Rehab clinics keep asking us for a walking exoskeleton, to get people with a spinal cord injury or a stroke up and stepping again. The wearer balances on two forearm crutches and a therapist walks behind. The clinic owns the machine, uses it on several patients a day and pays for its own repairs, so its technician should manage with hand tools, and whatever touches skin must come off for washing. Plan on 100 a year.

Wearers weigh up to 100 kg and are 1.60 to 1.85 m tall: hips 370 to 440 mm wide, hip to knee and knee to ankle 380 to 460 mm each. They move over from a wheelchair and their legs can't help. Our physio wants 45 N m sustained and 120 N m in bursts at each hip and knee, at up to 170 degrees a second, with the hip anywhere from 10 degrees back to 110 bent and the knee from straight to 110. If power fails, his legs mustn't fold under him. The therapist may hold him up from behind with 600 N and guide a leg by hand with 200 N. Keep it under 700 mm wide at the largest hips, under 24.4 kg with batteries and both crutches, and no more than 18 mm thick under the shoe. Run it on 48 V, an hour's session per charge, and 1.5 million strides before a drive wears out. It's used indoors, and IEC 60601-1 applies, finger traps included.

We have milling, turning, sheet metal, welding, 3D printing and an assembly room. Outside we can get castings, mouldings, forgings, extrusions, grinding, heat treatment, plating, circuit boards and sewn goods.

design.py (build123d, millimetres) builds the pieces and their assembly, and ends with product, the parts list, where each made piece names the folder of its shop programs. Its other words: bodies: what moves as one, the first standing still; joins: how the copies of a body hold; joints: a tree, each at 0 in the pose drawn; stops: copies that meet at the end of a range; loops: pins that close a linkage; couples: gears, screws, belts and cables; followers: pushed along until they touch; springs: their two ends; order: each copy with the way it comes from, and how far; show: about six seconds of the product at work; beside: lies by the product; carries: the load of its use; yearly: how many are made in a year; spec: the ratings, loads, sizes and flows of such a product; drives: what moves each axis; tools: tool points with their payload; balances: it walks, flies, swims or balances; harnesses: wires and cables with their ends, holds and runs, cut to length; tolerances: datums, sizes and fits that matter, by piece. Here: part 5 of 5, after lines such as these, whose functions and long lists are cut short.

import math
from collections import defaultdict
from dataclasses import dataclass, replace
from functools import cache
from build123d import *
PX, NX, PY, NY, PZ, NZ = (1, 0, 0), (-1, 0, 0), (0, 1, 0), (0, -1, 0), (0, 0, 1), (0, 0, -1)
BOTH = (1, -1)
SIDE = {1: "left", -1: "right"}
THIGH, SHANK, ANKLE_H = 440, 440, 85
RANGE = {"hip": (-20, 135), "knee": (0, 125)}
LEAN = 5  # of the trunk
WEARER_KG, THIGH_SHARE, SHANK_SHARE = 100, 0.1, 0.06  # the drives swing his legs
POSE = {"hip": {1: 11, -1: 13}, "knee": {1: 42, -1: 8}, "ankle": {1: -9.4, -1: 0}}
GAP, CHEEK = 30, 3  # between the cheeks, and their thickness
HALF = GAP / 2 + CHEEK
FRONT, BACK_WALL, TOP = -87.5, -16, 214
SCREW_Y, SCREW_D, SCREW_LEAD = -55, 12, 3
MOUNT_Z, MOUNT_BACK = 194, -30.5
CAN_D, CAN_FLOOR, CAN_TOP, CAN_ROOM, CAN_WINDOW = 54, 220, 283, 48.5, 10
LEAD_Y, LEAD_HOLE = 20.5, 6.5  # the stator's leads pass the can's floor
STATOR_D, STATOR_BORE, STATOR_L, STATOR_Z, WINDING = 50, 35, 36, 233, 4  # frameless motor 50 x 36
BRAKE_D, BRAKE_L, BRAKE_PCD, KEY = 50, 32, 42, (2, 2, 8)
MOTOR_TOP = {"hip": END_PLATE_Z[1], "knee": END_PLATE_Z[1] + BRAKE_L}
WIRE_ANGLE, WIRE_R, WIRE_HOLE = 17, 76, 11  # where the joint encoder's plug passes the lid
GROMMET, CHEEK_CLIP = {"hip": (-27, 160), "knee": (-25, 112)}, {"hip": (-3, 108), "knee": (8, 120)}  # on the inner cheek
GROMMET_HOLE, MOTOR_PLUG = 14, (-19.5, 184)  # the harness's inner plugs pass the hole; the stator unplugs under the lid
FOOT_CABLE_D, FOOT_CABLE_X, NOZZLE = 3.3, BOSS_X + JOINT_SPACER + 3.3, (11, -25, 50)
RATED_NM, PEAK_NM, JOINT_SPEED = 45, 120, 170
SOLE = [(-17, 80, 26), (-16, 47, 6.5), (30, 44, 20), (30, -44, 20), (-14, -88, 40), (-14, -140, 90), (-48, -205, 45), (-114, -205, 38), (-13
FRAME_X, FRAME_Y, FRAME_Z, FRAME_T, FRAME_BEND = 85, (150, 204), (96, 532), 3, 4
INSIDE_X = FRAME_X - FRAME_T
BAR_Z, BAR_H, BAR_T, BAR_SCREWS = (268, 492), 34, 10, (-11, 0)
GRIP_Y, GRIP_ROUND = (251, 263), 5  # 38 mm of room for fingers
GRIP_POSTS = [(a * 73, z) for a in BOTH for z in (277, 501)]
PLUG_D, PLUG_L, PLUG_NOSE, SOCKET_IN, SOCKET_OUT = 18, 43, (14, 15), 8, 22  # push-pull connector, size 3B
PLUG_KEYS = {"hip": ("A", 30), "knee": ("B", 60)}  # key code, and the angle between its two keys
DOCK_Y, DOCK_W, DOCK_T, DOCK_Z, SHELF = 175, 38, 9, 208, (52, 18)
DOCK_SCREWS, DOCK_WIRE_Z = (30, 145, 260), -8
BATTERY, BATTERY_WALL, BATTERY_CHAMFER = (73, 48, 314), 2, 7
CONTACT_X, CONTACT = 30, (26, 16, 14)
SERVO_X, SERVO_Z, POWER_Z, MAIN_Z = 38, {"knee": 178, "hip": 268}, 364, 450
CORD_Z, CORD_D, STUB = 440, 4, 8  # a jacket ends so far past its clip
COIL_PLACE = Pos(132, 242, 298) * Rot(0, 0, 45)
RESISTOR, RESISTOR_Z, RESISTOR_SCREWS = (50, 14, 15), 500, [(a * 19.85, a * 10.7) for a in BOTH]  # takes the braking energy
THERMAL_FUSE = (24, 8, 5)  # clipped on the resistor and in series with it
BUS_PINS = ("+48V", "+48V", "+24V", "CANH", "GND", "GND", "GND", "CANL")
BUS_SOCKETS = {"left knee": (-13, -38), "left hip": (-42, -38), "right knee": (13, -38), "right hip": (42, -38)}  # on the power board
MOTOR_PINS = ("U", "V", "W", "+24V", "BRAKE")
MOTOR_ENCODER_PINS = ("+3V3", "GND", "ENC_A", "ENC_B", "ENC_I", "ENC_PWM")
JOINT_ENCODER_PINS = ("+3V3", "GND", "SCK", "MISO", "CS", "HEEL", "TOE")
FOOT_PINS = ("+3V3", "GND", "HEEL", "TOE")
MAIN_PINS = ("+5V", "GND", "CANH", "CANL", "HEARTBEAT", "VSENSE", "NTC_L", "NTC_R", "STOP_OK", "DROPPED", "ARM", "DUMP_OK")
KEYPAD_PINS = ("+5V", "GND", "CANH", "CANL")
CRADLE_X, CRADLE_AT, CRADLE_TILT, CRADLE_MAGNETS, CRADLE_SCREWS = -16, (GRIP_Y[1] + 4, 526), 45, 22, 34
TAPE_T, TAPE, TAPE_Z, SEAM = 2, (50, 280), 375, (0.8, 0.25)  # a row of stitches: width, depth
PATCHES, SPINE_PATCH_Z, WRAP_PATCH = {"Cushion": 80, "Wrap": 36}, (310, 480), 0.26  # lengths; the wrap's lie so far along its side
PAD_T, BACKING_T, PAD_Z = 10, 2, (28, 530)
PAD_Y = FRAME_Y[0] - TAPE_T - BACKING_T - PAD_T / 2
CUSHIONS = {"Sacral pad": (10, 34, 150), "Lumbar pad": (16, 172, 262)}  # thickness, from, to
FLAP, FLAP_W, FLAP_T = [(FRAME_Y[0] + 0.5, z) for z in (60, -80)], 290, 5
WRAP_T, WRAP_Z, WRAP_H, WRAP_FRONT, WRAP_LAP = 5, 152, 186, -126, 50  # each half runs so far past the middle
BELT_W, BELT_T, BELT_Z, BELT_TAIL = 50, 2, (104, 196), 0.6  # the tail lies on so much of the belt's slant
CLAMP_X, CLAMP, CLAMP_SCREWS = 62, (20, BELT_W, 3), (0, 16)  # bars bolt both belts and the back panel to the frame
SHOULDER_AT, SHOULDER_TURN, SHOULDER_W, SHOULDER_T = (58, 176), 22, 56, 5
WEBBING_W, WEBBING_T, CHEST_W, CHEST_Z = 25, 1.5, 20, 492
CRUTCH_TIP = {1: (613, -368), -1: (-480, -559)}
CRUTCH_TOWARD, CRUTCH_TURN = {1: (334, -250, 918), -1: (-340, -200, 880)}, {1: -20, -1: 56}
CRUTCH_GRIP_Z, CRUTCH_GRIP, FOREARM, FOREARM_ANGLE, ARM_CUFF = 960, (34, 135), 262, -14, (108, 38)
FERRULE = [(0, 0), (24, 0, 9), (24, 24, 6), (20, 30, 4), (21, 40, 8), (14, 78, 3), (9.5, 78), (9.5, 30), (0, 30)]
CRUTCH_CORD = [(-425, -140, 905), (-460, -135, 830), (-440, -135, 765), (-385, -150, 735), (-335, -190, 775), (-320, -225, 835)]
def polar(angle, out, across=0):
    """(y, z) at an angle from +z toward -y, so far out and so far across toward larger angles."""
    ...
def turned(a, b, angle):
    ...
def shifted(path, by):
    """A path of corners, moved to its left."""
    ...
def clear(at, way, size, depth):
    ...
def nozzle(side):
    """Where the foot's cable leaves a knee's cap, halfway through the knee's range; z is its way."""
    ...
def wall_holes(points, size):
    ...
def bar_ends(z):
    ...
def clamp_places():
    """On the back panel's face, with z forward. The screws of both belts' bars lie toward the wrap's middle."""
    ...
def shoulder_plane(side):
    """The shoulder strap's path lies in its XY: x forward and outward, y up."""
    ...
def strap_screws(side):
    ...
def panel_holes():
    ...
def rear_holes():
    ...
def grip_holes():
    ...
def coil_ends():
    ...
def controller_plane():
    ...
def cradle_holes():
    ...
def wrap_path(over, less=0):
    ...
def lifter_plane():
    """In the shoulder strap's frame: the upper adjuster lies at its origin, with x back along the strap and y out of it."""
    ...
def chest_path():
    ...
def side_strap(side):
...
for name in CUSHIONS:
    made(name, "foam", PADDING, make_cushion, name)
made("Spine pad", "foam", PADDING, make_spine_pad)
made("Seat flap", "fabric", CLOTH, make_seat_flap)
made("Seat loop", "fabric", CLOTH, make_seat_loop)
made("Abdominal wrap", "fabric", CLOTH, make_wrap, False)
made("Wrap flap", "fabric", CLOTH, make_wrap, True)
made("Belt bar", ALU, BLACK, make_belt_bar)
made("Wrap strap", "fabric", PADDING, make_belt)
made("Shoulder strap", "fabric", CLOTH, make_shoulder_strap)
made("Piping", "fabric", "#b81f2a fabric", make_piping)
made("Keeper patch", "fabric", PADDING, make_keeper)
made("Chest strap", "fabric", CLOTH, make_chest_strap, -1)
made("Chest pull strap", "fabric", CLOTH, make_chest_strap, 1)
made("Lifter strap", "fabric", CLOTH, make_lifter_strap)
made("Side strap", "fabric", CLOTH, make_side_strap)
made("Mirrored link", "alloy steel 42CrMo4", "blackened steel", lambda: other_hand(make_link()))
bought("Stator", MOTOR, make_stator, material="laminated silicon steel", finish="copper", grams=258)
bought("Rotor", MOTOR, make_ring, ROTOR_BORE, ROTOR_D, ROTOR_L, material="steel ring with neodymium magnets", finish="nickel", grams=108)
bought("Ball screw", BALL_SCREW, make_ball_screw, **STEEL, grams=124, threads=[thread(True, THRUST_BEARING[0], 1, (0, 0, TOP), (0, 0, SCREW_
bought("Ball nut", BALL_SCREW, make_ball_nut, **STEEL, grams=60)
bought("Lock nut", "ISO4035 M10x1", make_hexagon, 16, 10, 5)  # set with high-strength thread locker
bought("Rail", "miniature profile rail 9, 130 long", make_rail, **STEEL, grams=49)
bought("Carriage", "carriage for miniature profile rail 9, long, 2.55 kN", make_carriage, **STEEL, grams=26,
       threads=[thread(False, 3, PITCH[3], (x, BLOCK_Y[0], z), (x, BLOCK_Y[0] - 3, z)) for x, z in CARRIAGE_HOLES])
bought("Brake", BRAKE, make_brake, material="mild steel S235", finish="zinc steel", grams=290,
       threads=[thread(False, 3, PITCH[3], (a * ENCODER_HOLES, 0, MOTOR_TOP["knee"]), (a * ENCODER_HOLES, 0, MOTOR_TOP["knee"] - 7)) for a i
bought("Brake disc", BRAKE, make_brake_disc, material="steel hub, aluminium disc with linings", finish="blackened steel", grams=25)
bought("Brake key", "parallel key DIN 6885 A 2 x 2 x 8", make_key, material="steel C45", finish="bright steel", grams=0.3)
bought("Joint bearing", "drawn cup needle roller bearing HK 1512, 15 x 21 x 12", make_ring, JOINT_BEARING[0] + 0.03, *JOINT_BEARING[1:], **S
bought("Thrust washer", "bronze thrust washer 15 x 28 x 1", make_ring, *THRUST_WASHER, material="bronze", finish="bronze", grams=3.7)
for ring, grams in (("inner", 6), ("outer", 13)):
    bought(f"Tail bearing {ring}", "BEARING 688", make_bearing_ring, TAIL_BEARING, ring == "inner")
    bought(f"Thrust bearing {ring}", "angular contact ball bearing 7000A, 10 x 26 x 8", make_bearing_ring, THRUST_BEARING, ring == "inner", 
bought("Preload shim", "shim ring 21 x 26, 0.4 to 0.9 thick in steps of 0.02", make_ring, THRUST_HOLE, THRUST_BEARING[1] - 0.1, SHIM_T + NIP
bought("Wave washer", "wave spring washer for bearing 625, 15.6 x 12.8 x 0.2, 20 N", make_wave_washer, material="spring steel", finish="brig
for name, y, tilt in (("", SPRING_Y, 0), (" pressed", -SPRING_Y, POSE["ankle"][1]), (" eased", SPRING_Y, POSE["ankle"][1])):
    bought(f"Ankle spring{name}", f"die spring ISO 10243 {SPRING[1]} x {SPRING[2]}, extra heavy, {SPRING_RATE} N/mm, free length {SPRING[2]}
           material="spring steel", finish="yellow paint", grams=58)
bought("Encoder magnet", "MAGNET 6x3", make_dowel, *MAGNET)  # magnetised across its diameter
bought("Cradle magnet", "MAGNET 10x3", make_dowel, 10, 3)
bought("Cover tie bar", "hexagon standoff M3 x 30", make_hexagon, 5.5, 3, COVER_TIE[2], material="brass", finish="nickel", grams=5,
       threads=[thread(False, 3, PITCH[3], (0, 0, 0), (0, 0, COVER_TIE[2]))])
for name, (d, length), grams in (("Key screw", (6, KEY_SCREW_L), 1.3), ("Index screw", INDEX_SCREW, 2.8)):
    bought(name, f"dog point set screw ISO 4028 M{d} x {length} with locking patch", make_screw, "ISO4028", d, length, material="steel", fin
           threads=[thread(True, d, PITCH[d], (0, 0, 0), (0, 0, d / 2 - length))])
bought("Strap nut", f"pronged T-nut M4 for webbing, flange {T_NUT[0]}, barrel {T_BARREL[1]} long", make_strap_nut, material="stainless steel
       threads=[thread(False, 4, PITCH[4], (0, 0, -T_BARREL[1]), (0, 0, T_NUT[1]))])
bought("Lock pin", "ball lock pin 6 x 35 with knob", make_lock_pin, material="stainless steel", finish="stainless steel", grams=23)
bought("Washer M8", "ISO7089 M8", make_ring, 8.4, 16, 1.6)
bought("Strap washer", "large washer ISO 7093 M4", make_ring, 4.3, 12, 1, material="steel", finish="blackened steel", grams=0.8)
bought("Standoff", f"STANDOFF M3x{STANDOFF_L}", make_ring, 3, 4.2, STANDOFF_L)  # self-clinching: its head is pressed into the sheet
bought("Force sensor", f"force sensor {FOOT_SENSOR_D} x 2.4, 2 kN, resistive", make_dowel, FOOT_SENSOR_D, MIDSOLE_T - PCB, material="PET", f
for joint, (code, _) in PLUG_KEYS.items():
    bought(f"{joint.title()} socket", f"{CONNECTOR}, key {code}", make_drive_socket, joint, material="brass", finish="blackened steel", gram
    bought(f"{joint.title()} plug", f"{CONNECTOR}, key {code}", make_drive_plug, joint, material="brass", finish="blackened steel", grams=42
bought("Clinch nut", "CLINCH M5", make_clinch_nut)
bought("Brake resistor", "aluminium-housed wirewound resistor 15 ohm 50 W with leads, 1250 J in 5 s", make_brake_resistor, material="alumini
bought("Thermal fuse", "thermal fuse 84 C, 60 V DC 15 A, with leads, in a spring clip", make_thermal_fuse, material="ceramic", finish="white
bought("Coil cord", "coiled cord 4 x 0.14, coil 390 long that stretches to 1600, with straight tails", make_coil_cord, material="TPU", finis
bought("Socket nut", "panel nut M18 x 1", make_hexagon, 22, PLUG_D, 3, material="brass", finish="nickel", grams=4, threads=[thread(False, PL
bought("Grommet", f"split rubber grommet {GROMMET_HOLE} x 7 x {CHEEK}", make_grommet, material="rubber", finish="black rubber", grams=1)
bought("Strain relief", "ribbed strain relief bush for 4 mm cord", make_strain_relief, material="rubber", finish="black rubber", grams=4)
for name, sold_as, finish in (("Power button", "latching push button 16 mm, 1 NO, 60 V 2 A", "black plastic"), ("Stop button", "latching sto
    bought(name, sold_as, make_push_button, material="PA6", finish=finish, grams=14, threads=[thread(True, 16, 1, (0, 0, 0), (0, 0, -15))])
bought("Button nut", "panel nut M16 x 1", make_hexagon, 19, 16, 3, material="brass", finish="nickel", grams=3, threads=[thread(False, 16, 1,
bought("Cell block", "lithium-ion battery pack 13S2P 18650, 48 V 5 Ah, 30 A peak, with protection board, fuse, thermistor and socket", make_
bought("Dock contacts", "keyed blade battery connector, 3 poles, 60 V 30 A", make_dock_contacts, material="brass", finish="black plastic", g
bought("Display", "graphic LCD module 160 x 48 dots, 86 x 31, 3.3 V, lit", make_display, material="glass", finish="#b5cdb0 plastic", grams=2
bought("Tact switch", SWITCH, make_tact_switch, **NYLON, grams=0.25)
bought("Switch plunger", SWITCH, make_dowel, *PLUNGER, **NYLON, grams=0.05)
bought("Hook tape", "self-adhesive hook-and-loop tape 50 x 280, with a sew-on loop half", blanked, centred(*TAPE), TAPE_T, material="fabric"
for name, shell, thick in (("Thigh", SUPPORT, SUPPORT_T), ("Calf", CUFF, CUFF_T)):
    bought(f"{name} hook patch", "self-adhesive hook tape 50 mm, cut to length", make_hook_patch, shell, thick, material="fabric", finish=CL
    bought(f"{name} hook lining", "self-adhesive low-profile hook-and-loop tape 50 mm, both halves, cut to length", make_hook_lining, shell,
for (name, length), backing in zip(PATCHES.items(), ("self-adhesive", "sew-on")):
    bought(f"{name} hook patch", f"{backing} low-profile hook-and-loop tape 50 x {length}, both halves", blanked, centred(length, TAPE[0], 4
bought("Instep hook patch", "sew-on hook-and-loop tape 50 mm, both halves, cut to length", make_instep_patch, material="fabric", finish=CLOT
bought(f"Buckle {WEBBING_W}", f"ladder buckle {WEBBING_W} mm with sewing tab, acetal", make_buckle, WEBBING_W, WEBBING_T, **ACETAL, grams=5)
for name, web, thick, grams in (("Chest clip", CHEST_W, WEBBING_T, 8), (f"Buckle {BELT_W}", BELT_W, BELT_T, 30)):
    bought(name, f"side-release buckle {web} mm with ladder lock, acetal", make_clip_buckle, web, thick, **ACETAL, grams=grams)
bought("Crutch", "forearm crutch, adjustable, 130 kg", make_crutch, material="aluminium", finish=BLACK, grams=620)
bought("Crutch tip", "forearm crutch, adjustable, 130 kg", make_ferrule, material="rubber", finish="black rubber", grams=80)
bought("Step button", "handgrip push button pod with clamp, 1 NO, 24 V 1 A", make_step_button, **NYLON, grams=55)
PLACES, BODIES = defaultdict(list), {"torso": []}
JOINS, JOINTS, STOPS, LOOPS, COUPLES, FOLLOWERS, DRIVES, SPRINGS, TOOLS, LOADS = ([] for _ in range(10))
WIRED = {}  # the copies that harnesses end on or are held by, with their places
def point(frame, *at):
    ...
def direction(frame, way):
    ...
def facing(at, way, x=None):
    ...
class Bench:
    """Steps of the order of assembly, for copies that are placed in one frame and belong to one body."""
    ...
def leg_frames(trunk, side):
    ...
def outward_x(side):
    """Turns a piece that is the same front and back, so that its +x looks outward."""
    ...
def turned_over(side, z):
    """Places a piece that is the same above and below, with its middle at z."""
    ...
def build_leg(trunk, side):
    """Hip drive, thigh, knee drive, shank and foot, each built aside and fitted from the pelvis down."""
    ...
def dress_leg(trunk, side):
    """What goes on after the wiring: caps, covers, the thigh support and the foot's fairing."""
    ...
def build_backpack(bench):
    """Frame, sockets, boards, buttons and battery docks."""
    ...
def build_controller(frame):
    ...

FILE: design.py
def close_backpack(bench):
    """Cross bars, covers, handle, controller and batteries."""
    for piece, z in zip(("Lower cross bar", "Upper cross bar"), BAR_Z):
        bench.put(piece, way=PY)
        bench.fasten(screw("Button", 4, 8), wall_holes(bar_ends(z), 4), 30)
    bench.put("Ribbed panel", way=PY)
    bench.fasten(screw("Button", 4, 12), panel_holes())
    bench.put("Rear cover", way=PY)
    bench.fasten(screw("Cap", 4, 12), rear_holes())
    bench.fasten("Handle post", [clear((x, FRAME_Y[1], z), NY, 6, 0) for x, z in GRIP_POSTS])
    bench.put("Handle frame", way=PY)
    bench.fasten(screw("Cap", 6, 60), grip_holes())
    cradle = bench.put("Cradle", way=PY)
    bench.fasten(screw("Button", 4, 10), cradle_holes())
    face = bench.on(controller_plane().location)
    controller, magnets = build_controller(face.frame)
    for a, other in zip(BOTH, magnets):
        face.put("Cradle magnet", Pos(a * CRADLE_MAGNETS, 0, -3), glue=cradle, magnet=other)
    face.take("hand controller", controller, PZ, 60)
    for side in BOTH:
        dock = bench.on(Pos(side * (FRAME_X + DOCK_T), DOCK_Y, DOCK_Z) * outward_x(side))
        pack = Bench(dock.frame, "torso")
        base = pack.put("Battery base")
        cells = pack.put("Cell block", glue=base)
        for a in BOTH:
            pack.put("Side packer", facing((BATTERY[0] / 2 - 2, a * (BATTERY[1] / 2 - BATTERY_WALL), 170), (0, -a, 0), PX), (0, a, 0), glue=cells)
        case = pack.put("Battery case", travel=320, glue=base, snap=f"Battery dock-{1 if side > 0 else 2}")
        aside = Bench(dock.frame * facing((0, 0, BATTERY[2]), NZ, PX), "torso")
        lid = aside.put("Battery lid", glue=case)
        aside.put("Top packer", Pos(BATTERY[0] / 2 - 1, 0, BATTERY_WALL), glue=lid)
        pack.take(f"{SIDE[side]} battery lid", aside, PZ, 40)
        dock.take(f"{SIDE[side]} battery", pack, PZ, 340)


def fit_harness(bench):
    """The wearer's pads and straps. The bolted belts take the hips' torque; the hook tape only keeps the back panel's top from flapping."""
    belts = []
    for z in BELT_Z:
        aside = Bench(bench.frame * Pos(0, 0, z), "torso")
        buckle = aside.put(f"Buckle {BELT_W}", facing((0, WRAP_FRONT - 1.5 * WRAP_T, 0), NY, PX))
        belts.append(aside.thread_in("Wrap strap", sew=buckle))
        bench.take(f"belt {len(belts)}", aside, PZ, 500)
    tapes = [bench.put("Hook tape", facing((a * 40, FRAME_Y[0], TAPE_Z), NY, PX), NY, glue="Torso frame-1") for a in BOTH]
    aside = Bench(bench.frame, "torso")
    back = aside.put("Back panel", sew=tapes)
    foam = aside.put("Back pad", way=NY, glue=back)
    hooks = lambda z: aside.put("Cushion hook patch", facing((0, PAD_Y - PAD_T / 2, z), NY, PX), NY, glue=foam)
    patches = {piece: hooks((low + high) / 2) for piece, (_, low, high) in CUSHIONS.items()}
    aside.put("Spine pad", way=NY, glue=[hooks(z) for z in SPINE_PATCH_Z])  # only the loop halves stick to the cushions
    flap = aside.put("Seat flap", Plane.YZ.location, PY, sew=back)
    root, tip = (Vector(0, *p[:2]) for p in shifted(FLAP, FLAP_T / 2))
    down = (tip - root).normalized()
    aside.on(facing(tip - down * 20, Vector(PX).cross(down), PX)).put("Seat loop", sew=flap)
    bench.steps.append({"group": "back pad", "steps": aside.steps})
    bench.lead(["@back pad"], (0, -20, 0), (0, 0, 780))
    for place in clamp_places():
        bar = bench.on(place).put("Belt bar", travel=30)
        bench.on(place).fasten(screw("Button", 5, 12), [clear((0, up, CLAMP[2]), NZ, 5, 0) for up in CLAMP_SCREWS], 30)
        LOADS.append({"on": bar, "way": direction(bench.frame, NY), "newtons": round(1000 * PEAK_NM / sum(BELT_Z))})
    for piece, patch in patches.items():
        bench.put(piece, way=NY, travel=30, glue=patch)  # pulled off with their loop halves, they bare the belts' screws
    rear, ahead = (Vector(p[:2]) for p in shifted(wrap_path(False), WRAP_T / 2)[:2])
    on_belt = facing(rear + (ahead - rear) * WRAP_PATCH, (ahead - rear).cross(Vector(PZ)), ahead - rear)
    for piece, side in (("Wrap flap", 1), ("Abdominal wrap", -1)):
        tabs = [bench.on(turned_over(side, z) * on_belt).put("Wrap hook patch", sew=belt) for z, belt in zip(BELT_Z, belts)]
        bench.put(piece, turned_over(side, WRAP_Z), PZ, 200, sew=tabs)  # hook and loop
    pipings, on_strap = {}, facing((0, 0, 0), PY, PX)
    for side in BOTH:
        strap = bench.on(shoulder_plane(side).location)
        shoulder = strap.put("Shoulder strap", way=PY)
        seats = lambda up: [clear((x, y, z + SHOULDER_T + up), NZ, 4, 0) for x, y, z in strap_screws(side)]
        bench.fasten("Strap washer", seats(0))
        bench.fasten(screw("Button", 4, 12), seats(1))
        pipings[side] = strap.put("Piping", way=(0.7, 0.7, 0), sew=shoulder)
        strap.put("Keeper patch", way=(-0.5, 0.87, 0), sew=shoulder)
        for adjuster, webbing, sewn_to in ((strap.on(lifter_plane().location), "Lifter strap", shoulder), (bench.on(side_strap(side)[0].location), "Side strap", back)):
            adjuster.put(f"Buckle {WEBBING_W}", on_strap, PY, sew=shoulder)
            adjuster.thread_in(webbing, sew=sewn_to)
    aside = Bench(bench.frame * Pos(0, 0, CHEST_Z), "torso")
    buckle = aside.put("Chest clip", facing((0, chest_path()[1][1] + WEBBING_T / 2, 0), NY, PX))
    aside.thread_in("Chest strap", sew=[buckle, pipings[-1]])  # on a slider that grips the piping
    aside.thread_in("Chest pull strap", sew=pipings[1])
    bench.take("chest strap", aside, NY, 60)


def place_crutch(steps, side):
    tip = Vector(*CRUTCH_TIP[side], 0)
    up = (Vector(CRUTCH_TOWARD[side]) - tip).normalized()
    r, _, corner_r = FERRULE[1]
    lift = (r - corner_r) * math.sqrt(1 - up.Z ** 2) + corner_r * (1 - up.Z)  # it stands on the rim of its tip
    bench = Bench(facing(tip + Vector(0, 0, lift), up, Vector(*turned(0, 1, CRUTCH_TURN[side])).cross(up)), "torso", steps)
    names = bench.step([bench.copy("Crutch", wired=f"{SIDE[side]} crutch"), bench.copy("Crutch tip")], (side, 0, 0), 100)
    if side < 0:
        names.append(bench.put("Step button", facing((0, -CRUTCH_GRIP[1], CRUTCH_GRIP_Z), NY, PX), NY, wired="step button", clamp=names[0]))
    return names


STANCE = leg_frames(Rot(LEAN, 0, 0), -1)[-1]
TRUNK = Pos(0, 0, -min(point(STANCE, -x, y, -ANKLE_H)[2] for x, y, _ in SOLE)) * Rot(LEAN, 0, 0)
LINE = Bench(TRUNK, "torso")
build_backpack(LINE)
for side in BOTH:
    build_leg(LINE, side)
LINE.thread_in("Coil cord", COIL_PLACE, wired="coil", clamp=WIRED["left cord clip"][0])
CRUTCHES = [name for side in BOTH for name in place_crutch(LINE.steps, side)]
for side in BOTH:
    dress_leg(LINE, side)
close_backpack(LINE)
fit_harness(LINE)


# +48V: two packs, 48 V, 30 A peak; battery leads to a 15 A fuse and a diode each, so that neither feeds the other or an empty dock, and to the main switch on the power board, which the power
# button closes; then a 10 A fuse for each drive. Braking energy goes to the brake resistor (15 ohm, 3.8 A), which the power board switches at 57 V, J12,
# through a 5 A fuse and a thermal fuse on the resistor; the main board sees a stuck switch or an open fuse.
# +24V: step-down converter on the power board, fused at 1.5 A, through two stop relays, which the stop button and the main board's heartbeat hold. It enables the bridges and releases the brakes.
# The relays stay dropped until the therapist arms them again; the main board reads button and contacts, and each servo board the 24 V. The bridges outlast it until the brakes have closed.
# +5V: step-down converter on the power board, fused at 1 A, for the main board and, fused at 0.5 A, the hand controller. +12V (0.5 A) and +3V3 (0.8 A) are made where they are used.
# Each motor (5.6 A, 15 A peak): the bridge of its own servo board, J2, by its socket lead, the plug under the battery, its drive's harness and the stator's lead. The bus harnesses feed the servo boards and carry CAN.
# Each knee brake (24 V, 0.4 A): the low-side switch of its servo board, J2. Motor and joint encoders: J3, by the same plug and the harness's two screened cables.
# Heel and toe sensors: foot board, foot cable, knee encoder board, J3. Trunk angle: on the main board. Step button: crutch cord to J3 of the main board.
HARNESSES = []
COLOURS = {"+48V": "red", "+24V": "orange", "+5V": "red", "+3V3": "red", "GND": "black", "CANH": "yellow", "CANL": "green", "U": "brown", "V": "black", "W": "grey", "BRAKE": "blue",
           "ENC_A": "white", "ENC_B": "brown", "ENC_I": "grey", "ENC_PWM": "pink", "SCK": "yellow", "MISO": "green", "CS": "orange", "HEEL": "blue", "TOE": "violet"}


def socket(key, ref, **words):
    return {"board": WIRED[key][0], "ref": ref, **words}


def terminal(key, by, at, out, **words):
    copy, frame = WIRED[key]
    return {"on": copy, "by": by, "at": point(frame, *at), "out": direction(frame, out), **words}


def loose(frame, at, along, **words):
    return {"at": point(frame, *at), "along": direction(frame, along), **words}


def held(key, along=PY, at=(0, 0, 0)):
    return loose(WIRED[key][1], at, along, by=WIRED[key][0])


def stripped(hold, onward, far, **words):
    """Where a jacket ends, so far past a hold."""
    return {"by": "strip", "at": list(Vector(hold["at"]) + Vector(onward) * far), "along": onward, **words}


def leads(nets, start, end, size, amps, first=1):
    return [[net, f"{start}.{first + k}", f"{end}.{1 + k}", f"{size} {COLOURS.get(net, 'white')}", amps] for k, net in enumerate(nets)]


def cable(kind, d, nets, start, end, amps, first=1):
    return {"kind": kind, "d": d, "from": start, "to": end, "cores": [[net, str(k), str(k), COLOURS.get(net, "white"), amps] for k, net in enumerate(nets, first)]}


def harness(name, after, ends, holds, runs, wires=(), cables=()):
    HARNESSES.append({"name": name, "after": after, "ends": ends, "holds": holds, "runs": runs, "wires": list(wires), "cables": list(cables)})


def taped(copy, frame, at, along, **words):
    return loose(frame, at, along, by="tape", on=copy, **words)


def wire_backpack():
    at, last = lambda *p: point(TRUNK, *p), WIRED["right contacts"][0]
    for k, name in enumerate(BUS_SOCKETS, 5):
        x, bar = math.copysign(1, -BUS_SOCKETS[name][0]), "Lower cross bar-1"
        way = [55, at(x * 40, 198, 314)] if "hip" in name else [68, at(x * 13, 197, 314), "bar", 84, at(x * 18, 193, 238), at(x * 30, 198, 220)]
        holds = {} if "hip" in name else {"bar": taped(bar, TRUNK, (x * 13, FRAME_Y[1] - BAR_T - 3, BAR_Z[0]), NZ, after=bar)}
        wires = [[net.replace("+48V", f"DRIVE{k}>+48V"), f"power.{pin}", f"servo.{pin}", f"AWG{20 if heavy else 24} silicone {COLOURS[net]}", 1.8 if heavy else 0.4 * ("CAN" not in net) + 0.05]
                 for pin, net in enumerate(BUS_PINS, 1) for heavy in [pin in (1, 2, 5, 6)]]
        harness(f"{name.capitalize()} bus", last, {"power": socket("power board", f"J{k}", keyed="all four are alike"), "servo": socket(f"{name} board", "J1", keyed="all four are alike")}, holds,
                [{"via": ["power", *way, "servo"], "cover": "twisted"}], wires)
    harness("Main board link", last, {"power": socket("power board", "J9", keyed="either way round"), "main": socket("main board", "J1", keyed="either way round")}, {},
            [{"via": ["power", 45, at(0, 184, 414), "main"], "cover": "twisted"}], leads(MAIN_PINS, "power", "main", "AWG26 silicone", 0.3))
    tips = lambda a: {"resistor": terminal("resistor", "lead", (a * RESISTOR[0] / 2, 0, RESISTOR[2] / 2), (a, 0, 0)),
                      "fuse": terminal("thermal fuse", "lead", (a * THERMAL_FUSE[0] / 2, 0, RESISTOR[2] + THERMAL_FUSE[2] / 2), (a, 0, 0))}
    holds = {"wall": taped("Torso frame-1", TRUNK, (INSIDE_X - 2, 180, 468), PZ)}
    runs = [{"via": ["power", 132, at(4, 197, 404), at(22, 190, 446), "wall"], "cover": "twisted"}, ["wall", 76, at(56, 166, 497), "resistor"], ["wall", 87, at(56, 173, 498), "fuse"]]
    harness("Resistor lead", last, {"power": socket("power board", "J12"), **tips(-1)}, holds, runs,
            [["DUMP_FEED", "power.1", "fuse.1", "AWG20 silicone red", 1], ["DUMP", "power.2", "resistor.1", "AWG20 silicone white", 1]])
    harness("Thermal fuse link", last, tips(1), {}, [["fuse", 52, at(-38, 166, RESISTOR_Z), "resistor"]], [["DUMP_FUSED", "fuse.1", "resistor.1", "AWG20 silicone red", 1]])
    for side, button, ref, nets in ((1, "power button", "J10", ("ON", "GND")), (-1, "stop button", "J11", ("RAW24", "STOP"))):
        name, pack = SIDE[side], SIDE[side][0].upper()
        harness(f"{button.capitalize()} lead", last, {"board": socket("power board", ref), "button": terminal(button, "solder", (0, 0, -24), NZ, row=PX, pitch=6)}, {},
                [{"via": ["board", 135, at(side * 50, 188, 412), at(side * 20, 184, 460), "button"], "cover": "twisted"}], leads(nets, "board", "button", "AWG24 silicone", 0.02))
        k = 1 if side > 0 else 2
        ends = {"dock": terminal(f"{name} contacts", "lead", (CONTACT_X - CONTACT[0] / 2, 0, DOCK_WIRE_Z), NX, row=direction(TRUNK, PY), pitch=3.2),
                "power": socket("power board", f"J{k}", fitted_in_place=True), "sense": socket("power board", f"J{k + 2}", fitted_in_place=True)}
        holds = {"clip": held(f"{name} battery clip"), "fork": loose(TRUNK, (side * 77, 191, 316), (-side * 0.2, 0.4, 0.9))}
        harness(f"{name.capitalize()} battery lead", last, ends, holds,
                [["dock", 145, at(side * 72, 177, 203), at(side * 74, 184, 240), "clip", 17, "fork", 50, at(side * 68, 201, 338), "power"], ["fork", 65, at(side * 72, 190, 354), "sense"]],
                [["GND", "dock.1", "power.1", "AWG16 silicone black", 7], [f"BAT_{pack}", "dock.3", "power.2", "AWG16 silicone red", 7],
                 [f"NTC_{pack}", "dock.2", "sense.1", "AWG26 silicone white", 0.01]])


def drive_nets(joint):
    """Of a drive's plug, from pin 1 on: the motor's phases, the brake, the sensors."""
    knee = joint == "knee"
    return MOTOR_PINS[:3], MOTOR_PINS[3:] * knee, MOTOR_ENCODER_PINS + JOINT_ENCODER_PINS[:7 if knee else 5]


def wire_socket(joint, side):
    """From a servo board to its drive's socket in the wall."""
    name, (phases, brake, sensors), z, at = f"{SIDE[side]} {joint}", drive_nets(joint), SERVO_Z[joint], lambda x, y, z: point(TRUNK, side * x, y, z)
    wall = WIRED[f"{name} socket"][1]
    cups = [turned(2.2, 0, 72 * k) for k in range(5)] + [turned(4.6, 0, 360 * k / 13) for k in range(13)]
    ends = {"drive": socket(f"{name} board", "J2", fitted_in_place=True), "sense": socket(f"{name} board", "J3", fitted_in_place=True),
            "wall": terminal(f"{name} socket", "solder", (0, 0, -SOCKET_IN), NZ, pins={str(k): point(wall, *cup, -SOCKET_IN) for k, cup in enumerate(cups, 1)})}
    if joint == "knee":
        runs = [["fork", 62, at(22, 192, z - 30), at(30, 199, z - 36), "drive"], ["fork", 80, at(26, 186, z - 18), at(34, 186, z + 6), "sense"]]
    else:
        runs = [["fork", 92, at(30, 192, z - 82), at(36, 198, z - 52), "drive"], ["fork", 150, at(34, 182, z - 84), at(54, 184, z - 50), at(44, 184, z + 2), "sense"]]
    wires = leads(phases, "wall", "drive", "AWG20 silicone", 5.6) + [[net, f"wall.{k}", f"drive.{k}", f"AWG22 PTFE {COLOURS[net]}", 0.4] for k, net in enumerate(brake, 4)]
    harness(f"{name.capitalize()} socket lead", WIRED["right contacts"][0], ends, {"fork": loose(wall, (0, 0, -SOCKET_IN - 32), NZ)}, [["wall", 31, "fork"], *runs],
            wires + leads(sensors, "wall", "sense", "AWG28 PTFE", 0.02, 6))

def wire_drive(joint, side):
    """Motor, brake and encoders of one drive, laid on the bench while its lid is off. The knee's braid crosses the hip behind its cap, and a bow behind the thigh takes up its length."""
    name, leg, knee = f"{SIDE[side]} {joint}", SIDE[side], joint == "knee"
    (_, frame), out, body = WIRED[f"{name} housing"], side if knee else -side, f"{leg} {'thigh' if knee else 'hip drive'}"
    can, lid, plug, lid_off = (WIRED[f"{name} {key}"][0] for key in ("can", "lid", "plug", "open"))
    at, inside, top = lambda x, y, z: point(TRUNK, side * x, y, z), lambda x, y, z: point(frame, out * x, y, z), MOTOR_TOP[joint]
    (phases, brake, nets), (hole_y, hole_z) = drive_nets(joint), polar(WIRE_ANGLE, WIRE_R)
    inline = lambda way, other, **words: terminal(f"{name} housing", "MR30", (0, *MOTOR_PLUG), way, row=direction(frame, PX), mates=f"{name.capitalize()} {other}.motor", **words)
    ends = {"stator": terminal(f"{name} stator", "lead", (0, LEAD_Y, STATOR_Z - WINDING), NZ, row=direction(frame, PX), pitch=2), "motor": inline(PZ, "harness", fitted_in_place=True)}
    harness(f"{name.capitalize()} stator lead", lid_off, ends, {}, [["stator", 42, inside(0, SCREW_Y + LEAD_Y, TOP + 2), inside(0, -25, 204), "motor"]], leads(phases, "motor", "stator", "AWG20 silicone", 5.6))
    holds = {"grommet": held(f"{name} grommet", PZ, (0, 0, CHEEK / 2)), "inner": held(f"{name} inner clip"),
             "lid": taped(lid, frame, (out * (HALF + 1.5), *polar(WIRE_ANGLE, WIRE_R - 20)), (0, *polar(WIRE_ANGLE, 1)), after=lid),
             "can": taped(can, frame, (-out * 3, SCREW_Y + CAN_D / 2 + 1, STATOR_Z), PZ)}
    last, onward = (held(f"{name} clip"), (0, *polar(120, 1))) if knee else (holds["grommet"], (out, 0, 0))
    ends = {"plug": terminal(f"{name} socket", "push-pull 18", (0, 0, SOCKET_OUT + PLUG_L), PZ, drawn=plug, after=plug, amps=7, keyed=f"key {PLUG_KEYS[joint][0]}"),
            "motor": inline(NZ, "stator lead"), "rotor": socket(f"{name} motor encoder", "J1"), "joint": socket(f"{name} joint encoder", "J1", after=WIRED[f"{name} joint encoder"][0]),
            "split": stripped(last, direction(frame, onward), STUB, body=body)}
    to_lid = [inside(7, hole_y, hole_z + 10), inside(HALF - 1, hole_y, hole_z), "lid"]
    to_can = [inside(-9, -22, MOUNT_Z), inside(-3, -26, TOP), "can"]
    if knee:
        hip = WIRED[f"{leg} hip housing"][1]
        holds |= {"hip": held(f"{leg} hip clip") | {"after": plug}, "fork": held(f"{leg} fork clip") | {"after": plug}, "cheek": last,
                  "branch": loose(frame, (-out * (HALF - CHEEK / 2 - STUB), *GROMMET[joint]), (out, 0, 0), body=body), "beside": taped(can, frame, (out * 3, SCREW_Y + CAN_D / 2 + 1.25, STATOR_Z), PZ)}
        braid = [184, at(188, 170, 146), point(hip, side * 28, -8, 150), "hip", 244, point(hip, side * 27.7, 20, 0), "fork", 300, inside(-24, 70, 300), inside(-22, 76, 210),
                 "cheek", STUB, "split", 31, "grommet", STUB, "branch"]
        ends["brake"] = terminal(f"{name} brake", "solder", (out * 3, BRAKE_D / 2 - 0.2, top - 12), (0, 0.3, -0.95), row=direction(frame, PX), pitch=2.5)
        runs = [["branch", 39, inside(0, -23, 122), "inner", 36, "motor"], ["inner", 94, *to_can], ["branch", 72, *to_lid],
                ["inner", 98, inside(-11, -19, MOUNT_Z), inside(3, -25, TOP - 2), "beside", 78, "brake"]]
    else:
        braid = [160, at(180, 168, 168), at(174, 120, 140), "grommet", STUB, "split"]
        runs = [["split", 21, "motor"], ["split", 85, inside(-3, -28, 170), *to_can], ["split", 55, inside(-2, -24, 150), "inner", 78, *to_lid]]
    runs += [{"via": ["plug", *braid], "cover": "braid"}, ["lid", 44, inside(32, *polar(WIRE_ANGLE, 28)), "joint"],
             ["can", top - STATOR_Z + 24, inside(-3, -26.8, top), inside(0, -31, top + 9), "rotor"]]
    wires = leads(phases, "plug", "motor", "AWG20 silicone", 5.6) + leads(brake, "plug", "brake", "AWG22 PTFE", 0.4, 4)
    wires += leads(nets[:6], "split", "rotor", "AWG28 PTFE", 0.02, 6) + leads(nets[6:], "split", "joint", "AWG28 PTFE", 0.02, 12)
    cables = [cable(f"{len(cores)}x0.08 screened robot cable", {5: 3.2, 6: 3.4, 7: 3.5}[len(cores)], cores, "plug", "split", 0.02, first) for cores, first in ((nets[:6], 6), (nets[6:], 12))]
    harness(f"{name.capitalize()} harness", lid_off, ends, holds, runs, wires, cables)


def wire_foot(side):
    name = SIDE[side]
    _, _, knee, shank, _, ankle, foot = leg_frames(TRUNK, side)
    cap, between = WIRED[f"{name} knee cap"][0], knee * Rot(POSE["knee"][side] / 2 + 34, 0, 0)
    ends = {"knee": socket(f"{name} knee joint encoder", "J2"), "foot": socket(f"{name} foot board", "J1")}
    holds = {"cap": held(f"{name} knee cap", nozzle(side).z_dir, nozzle(side).origin) | {"after": cap}, "shank": held(f"{name} shank clip"), "ankle": held(f"{name} ankle clip")}
    run = ["knee", 20.6, "cap", 208, point(between, side * 27, 0, -95), "shank", 268, point(shank, side * -2, 60, -300), "ankle", 112, point(ankle, side * 21, 4, 0), point(foot, side * 10, 0, -32), "foot"]
    harness(f"{name.capitalize()} foot cable", CRUTCHES[-1], ends, holds, [run], cables=[cable("4x0.08 robot cable", FOOT_CABLE_D, FOOT_PINS, "knee", "foot", 0.01)])


def wire_cords():
    at, (stick, crutch) = lambda *p: point(TRUNK, *p), WIRED["right crutch"]
    inner_end = lambda name: stripped(held(f"{name} cord clip"), direction(TRUNK, NY), STUB)
    keypad, cores = WIRED["keypad board"][0], {"on": WIRED["coil"][0], "by": "lead", "at": inner_end("left")["at"], "out": direction(TRUNK, NY), "row": direction(TRUNK, PZ), "pitch": 1}
    wires = leads(KEYPAD_PINS, "main", "cord", "AWG26", 0.1)
    wires[0][0] = "+5V_KEYPAD>+5V"
    harness("Controller cord", CRUTCHES[-1], {"main": socket("main board", "J2", fitted_in_place=True), "cord": cores}, {}, [["main", 63, at(50, 180, 440), at(68, 168, 441), "cord"]], wires)
    harness("Controller tail", CRUTCHES[-1], {"coil": terminal("coil", "lead", coil_ends()[1], PZ), "keypad": socket("keypad board", "J1", after=keypad)}, {"relief": held("strain relief", PZ, (0, 0, 16))},
            [["coil", 92, at(142, 262, 524), "relief", 40, "keypad"]], cables=[cable("4x0.14 twisted pair cable", CORD_D, KEYPAD_PINS, "coil", "keypad", 0.1)])
    nets = ("STEP", "GND")
    ends = {"main": socket("main board", "J3"), "strip": inner_end("right"), "button": terminal("step button", "lead", (0, -24, -12), NZ)}
    holds = {"clip": held("right cord clip"), "handle": taped("Handle frame-1", TRUNK, (-93.2, sum(GRIP_Y) / 2, 340), NZ, after="Handle frame-1"),
             "arm": loose(crutch * forearm_place(), (13.2, 0, 135), (0, 0.7, -0.7), tie=stick),
             "grip": loose(crutch, (0, -70, CRUTCH_GRIP_Z - CRUTCH_GRIP[0] / 2 - 2), NY, tie=stick)}
    run = ["main", 65, at(-50, 182, 440), at(-68, 168, 441), "strip", STUB, "clip", 150, at(-82, 218, 436), "handle", 750, at(-130, 266, 285), at(-235, 280, 250),
           at(-315, 200, 190), at(-320, -40, 110), "arm", 545, *CRUTCH_CORD, "grip", 54, "button"]
    harness("Crutch cord", CRUTCHES[-1], ends, holds, [run], leads(nets, "main", "strip", "AWG26", 0.01), [cable("2x0.14 cable", CORD_D, nets, "strip", "button", 0.01)])


wire_backpack()
for side in BOTH:
    for joint in RANGE:
        wire_socket(joint, side)
        wire_drive(joint, side)
    wire_foot(side)
wire_cords()


def stride(left, right, seconds):
    angles = {1: dict(zip(RANGE, left)), -1: dict(zip(RANGE, right))}
    driven = {f"{SIDE[side]} {joint}": angle - POSE[joint][side] for side in BOTH for joint, angle in angles[side].items()}
    locked = {f"{SIDE[side]} {setting}": 0 for side in BOTH for setting in ("hip width", "swing-out", "thigh rotation", "thigh length")}
    return {"move": driven | locked, "seconds": seconds}


def copies(name):
    piece = Part(MAKERS[name]().wrapped)
    return [place * piece for place in PLACES[name]]


if __name__ == "__main__":
    assembly = Compound(children=[
        *copies("Right hip housing"),  # Right hip housing
        *copies("Left hip housing"),  # Left hip housing
        *copies("Right hip lid"),  # Right hip lid
        *copies("Left hip lid"),  # Left hip lid
        *copies("Hip motor cover A"),  # Hip motor cover A
        *copies("Hip motor cover B"),  # Hip motor cover B
        *copies("Hip rotor shaft"),  # Hip rotor shaft
        *copies("Left knee housing"),  # Left knee housing
        *copies("Right knee housing"),  # Right knee housing
        *copies("Left knee lid"),  # Left knee lid
        *copies("Right knee lid"),  # Right knee lid
        *copies("Knee motor cover A"),  # Knee motor cover A
        *copies("Knee motor cover B"),  # Knee motor cover B
        *copies("Knee rotor shaft"),  # Knee rotor shaft
        *copies("Hip crank"),  # Hip crank
        *copies("Left knee crank"),  # Left knee crank
        *copies("Right knee crank"),  # Right knee crank
        *copies("Joint axle"),  # Joint axle
        *copies("Magnet holder"),  # Magnet holder
        *copies("Trunnion sleeve"),  # Trunnion sleeve
        *copies("Link"),  # Link
        *copies("Mirrored link"),  # Mirrored link
        *copies("Crank pin"),  # Crank pin
        *copies("Nut block"),  # Nut block
        *copies("Thrust block"),  # Thrust block
        *copies("Motor can"),  # Motor can
        *copies("Motor end plate"),  # Motor end plate
        *copies("Hip encoder cap"),  # Hip encoder cap
        *copies("Stop pad"),  # Stop pad
        *copies("Motor encoder board"),  # Motor encoder board
        *copies("Joint encoder board"),  # Joint encoder board
        *copies("Right hip cap"),  # Right hip cap
        *copies("Left hip cap"),  # Left hip cap
        *copies("Hip pad"),  # Hip pad
        *copies("Left swing fork"),  # Left swing fork
        *copies("Right swing fork"),  # Right swing fork
        *copies("Thigh tube"),  # Thigh tube
        *copies("Leg handle"),  # Leg handle
        *copies("Left knee cap"),  # Left knee cap
        *copies("Left thigh support"),  # Left thigh support
        *copies("Left thigh pad"),  # Left thigh pad
        *copies("Left foot board"),  # Left foot board
        *copies("Right knee cap"),  # Right knee cap
        *copies("Right thigh support"),  # Right thigh support
        *copies("Right thigh pad"),  # Right thigh pad
        *copies("Right foot board"),  # Right foot board
        *copies("Thigh strap"),  # Thigh strap
        *copies("Shank sleeve"),  # Shank sleeve
        *copies("Shank rod"),  # Shank rod
        *copies("Left cuff arm"),  # Left cuff arm
        *copies("Right cuff arm"),  # Right cuff arm
        *copies("Shin shell"),  # Shin shell
        *copies("Shin pad"),  # Shin pad
        *copies("Calf strap"),  # Calf strap
        *copies("Ankle body"),  # Ankle body
        *copies("Spring shoe"),  # Spring shoe
        *copies("Spring adjuster"),  # Spring adjuster
        *copies("Foot bracket"),  # Foot bracket
        *copies("Left footplate"),  # Left footplate
        *copies("Right footplate"),  # Right footplate
        *copies("Midsole"),  # Midsole
        *copies("Tread"),  # Tread
        *copies("Sole pad"),  # Sole pad
        *copies("Foot fairing"),  # Foot fairing
        *copies("Heel cup"),  # Heel cup
        *copies("Instep strap"),  # Instep strap
        *copies("Instep flap"),  # Instep flap
        *copies("Pelvis block"),  # Pelvis block
        *copies("Width slide"),  # Width slide
        *copies("Torso frame"),  # Torso frame
        *copies("Lower cross bar"),  # Lower cross bar
        *copies("Upper cross bar"),  # Upper cross bar
        *copies("Top plate"),  # Top plate
        *copies("Ribbed panel"),  # Ribbed panel
        *copies("Rear cover"),  # Rear cover
        *copies("Handle frame"),  # Handle frame
        *copies("Handle post"),  # Handle post
        *copies("Servo board"),  # Servo board
        *copies("Power board"),  # Power board
        *copies("Main board"),  # Main board
        *copies("Battery dock"),  # Battery dock
        *copies("Battery case"),  # Battery case
        *copies("Battery base"),  # Battery base
        *copies("Battery lid"),  # Battery lid
        *copies("Side packer"),  # Side packer
        *copies("Top packer"),  # Top packer
        *copies("Controller back"),  # Controller back
        *copies("Controller front"),  # Controller front
        *copies("Keypad board"),  # Keypad board
        *copies("Enter key"),  # Enter key
        *copies("Arrow key"),  # Arrow key
        *copies("Side key"),  # Side key
        *copies("Menu key"),  # Menu key
        *copies("Step key"),  # Step key
        *copies("Cradle"),  # Cradle
        *copies("Back pad"),  # Back pad
        *copies("Back panel"),  # Back panel
        *copies("Sacral pad"),  # Sacral pad
        *copies("Lumbar pad"),  # Lumbar pad
        *copies("Spine pad"),  # Spine pad
        *copies("Seat flap"),  # Seat flap
        *copies("Seat loop"),  # Seat loop
        *copies("Abdominal wrap"),  # Abdominal wrap
        *copies("Wrap flap"),  # Wrap flap
        *copies("Belt bar"),  # Belt bar
        *copies("Wrap strap"),  # Wrap strap
        *copies("Shoulder strap"),  # Shoulder strap
        *copies("Piping"),  # Piping
        *copies("Keeper patch"),  # Keeper patch
        *copies("Chest strap"),  # Chest strap
        *copies("Chest pull strap"),  # Chest pull strap
        *copies("Lifter strap"),  # Lifter strap
        *copies("Side strap"),  # Side strap
        *copies("Stator"),  # Stator
        *copies("Rotor"),  # Rotor
        *copies("Ball screw"),  # Ball screw
        *copies("Ball nut"),  # Ball nut
        *copies("Lock nut"),  # Lock nut
        *copies("Rail"),  # Rail
        *copies("Carriage"),  # Carriage
        *copies("Brake"),  # Brake
        *copies("Brake disc"),  # Brake disc
        *copies("Brake key"),  # Brake key
        *copies("Joint bearing"),  # Joint bearing
        *copies("Thrust washer"),  # Thrust washer
        *copies("Tail bearing inner"),  # Tail bearing inner
        *copies("Thrust bearing inner"),  # Thrust bearing inner
        *copies("Tail bearing outer"),  # Tail bearing outer
        *copies("Thrust bearing outer"),  # Thrust bearing outer
        *copies("Preload shim"),  # Preload shim
        *copies("Wave washer"),  # Wave washer
        *copies("Ankle spring"),  # Ankle spring
        *copies("Ankle spring pressed"),  # Ankle spring pressed
        *copies("Ankle spring eased"),  # Ankle spring eased
        *copies("Encoder magnet"),  # Encoder magnet
        *copies("Cradle magnet"),  # Cradle magnet
        *copies("Cover tie bar"),  # Cover tie bar
        *copies("Key screw"),  # Key screw
        *copies("Index screw"),  # Index screw
        *copies("Strap nut"),  # Strap nut
        *copies("Lock pin"),  # Lock pin
        *copies("Washer M8"),  # Washer M8
        *copies("Strap washer"),  # Strap washer
        *copies("Standoff"),  # Standoff
        *copies("Force sensor"),  # Force sensor
        *copies("Hip socket"),  # Hip socket
        *copies("Hip plug"),  # Hip plug
        *copies("Knee socket"),  # Knee socket
        *copies("Knee plug"),  # Knee plug
        *copies("Clinch nut"),  # Clinch nut
        *copies("Brake resistor"),  # Brake resistor
        *copies("Thermal fuse"),  # Thermal fuse
        *copies("Coil cord"),  # Coil cord
        *copies("Socket nut"),  # Socket nut
        *copies("Grommet"),  # Grommet
        *copies("Strain relief"),  # Strain relief
        *copies("Power button"),  # Power button
        *copies("Stop button"),  # Stop button
        *copies("Button nut"),  # Button nut
        *copies("Cell block"),  # Cell block
        *copies("Dock contacts"),  # Dock contacts
        *copies("Display"),  # Display
        *copies("Tact switch"),  # Tact switch
        *copies("Switch plunger"),  # Switch plunger
        *copies("Hook tape"),  # Hook tape
        *copies("Thigh hook patch"),  # Thigh hook patch
        *copies("Thigh hook lining"),  # Thigh hook lining
        *copies("Calf hook patch"),  # Calf hook patch
        *copies("Calf hook lining"),  # Calf hook lining
        *copies("Cushion hook patch"),  # Cushion hook patch
        *copies("Wrap hook patch"),  # Wrap hook patch
        *copies("Instep hook patch"),  # Instep hook patch
        *copies("Buckle 25"),  # Buckle 25
        *copies("Chest clip"),  # Chest clip
        *copies("Buckle 50"),  # Buckle 50
        *copies("Crutch"),  # Crutch
        *copies("Crutch tip"),  # Crutch tip
        *copies("Step button"),  # Step button
        *copies("Button screw M3x5"),  # Button screw M3x5
        *copies("Button screw M6x12"),  # Button screw M6x12
        *copies("Button screw M3x6"),  # Button screw M3x6
        *copies("Button screw M4x8"),  # Button screw M4x8
        *copies("Cable clip 4"),  # Cable clip 4
        *copies("Cable clip 5"),  # Cable clip 5
        *copies("Sunk screw M3x8"),  # Sunk screw M3x8
        *copies("Dowel 5x8"),  # Dowel 5x8
        *copies("Cable clip 8"),  # Cable clip 8
        *copies("Cap screw M3x6"),  # Cap screw M3x6
        *copies("Cap screw M3x5"),  # Cap screw M3x5
        *copies("Bush 3"),  # Bush 3
        *copies("Bush 8"),  # Bush 8
        *copies("Flanged bush 10"),  # Flanged bush 10
        *copies("Flanged bush 6"),  # Flanged bush 6
        *copies("Cap screw M3x12"),  # Cap screw M3x12
        *copies("Cap screw M4x16"),  # Cap screw M4x16
        *copies("Dowel 3x16"),  # Dowel 3x16
        *copies("Spacer 5"),  # Spacer 5
        *copies("Button screw M3x12"),  # Button screw M3x12
        *copies("Cable clip 3"),  # Cable clip 3
        *copies("Sunk screw M4x10"),  # Sunk screw M4x10
        *copies("Set screw M5x6"),  # Set screw M5x6
        *copies("Threaded spacer 7"),  # Threaded spacer 7
        *copies("Threaded spacer 5"),  # Threaded spacer 5
        *copies("Dowel 8x20"),  # Dowel 8x20
        *copies("Cap screw M6x25"),  # Cap screw M6x25
        *copies("Cap screw M8x30"),  # Cap screw M8x30
        *copies("Dowel 10x40"),  # Dowel 10x40
        *copies("Dowel 6x40"),  # Dowel 6x40
        *copies("Set screw M8x10"),  # Set screw M8x10
        *copies("Cap screw M4x5"),  # Cap screw M4x5
        *copies("Cap screw M5x25"),  # Cap screw M5x25
        *copies("Cap screw M3x35"),  # Cap screw M3x35
        *copies("Button screw M4x20"),  # Button screw M4x20
        *copies("Sunk screw M4x8"),  # Sunk screw M4x8
        *copies("Dowel 6x32"),  # Dowel 6x32
        *copies("Cap screw M6x40"),  # Cap screw M6x40
        *copies("Cap screw M6x30"),  # Cap screw M6x30
        *copies("Bush 12"),  # Bush 12
        *copies("Sunk screw M5x20"),  # Sunk screw M5x20
        *copies("Dowel 8x28"),  # Dowel 8x28
        *copies("Dowel 5x28"),  # Dowel 5x28
        *copies("Cap screw M5x20"),  # Cap screw M5x20
        *copies("Sunk screw M3x6"),  # Sunk screw M3x6
        *copies("Cap screw M3x16"),  # Cap screw M3x16
        *copies("Sunk screw M4x12"),  # Sunk screw M4x12
        *copies("Sunk screw M6x20"),  # Sunk screw M6x20
        *copies("Button screw M4x12"),  # Button screw M4x12
        *copies("Cap screw M4x12"),  # Cap screw M4x12
        *copies("Cap screw M6x60"),  # Cap screw M6x60
        *copies("Button screw M4x10"),  # Button screw M4x10
        *copies("Tapping screw 2.9x13"),  # Tapping screw 2.9x13
        *copies("Button screw M5x12"),  # Button screw M5x12
    ])

product = {
    "name": "Ekso GT walking exoskeleton",
    "yearly": 100,
    "pieces": PIECES,
    "tolerances": TOLERANCES,
    "bodies": BODIES,
    "joins": JOINS,
    "joints": JOINTS,
    "stops": STOPS,
    "loops": LOOPS,
    "couples": COUPLES,
    "followers": FOLLOWERS,
    "springs": SPRINGS,
    "drives": DRIVES,
    "tools": TOOLS,  # the cuffs, with the weight of the wearer's thighs and shanks
    "carries": [{"on": ["Right footplate-1"], "newtons": 9.81 * WEARER_KG}],  # his own bones bring his weight to the sole
    "balances": True,  # by its wearer and his crutches
    "beside": CRUTCHES,  # in the wearer's hands
    "harnesses": HARNESSES,
    "order": LINE.steps,
    "show": [stride((38, 62), (6, 2), 0.9), stride((28, 4), (-6, 4), 0.8), stride((13, 8), (11, 42), 0.7), stride((6, 2), (38, 62), 0.8),
             stride((-6, 4), (28, 4), 0.8), stride((90, 105), (6, 2), 1.3), stride((11, 42), (13, 8), 1.1)],
    "spec": {"grams": 24400, "volts": 48, "loads": LOADS},
}
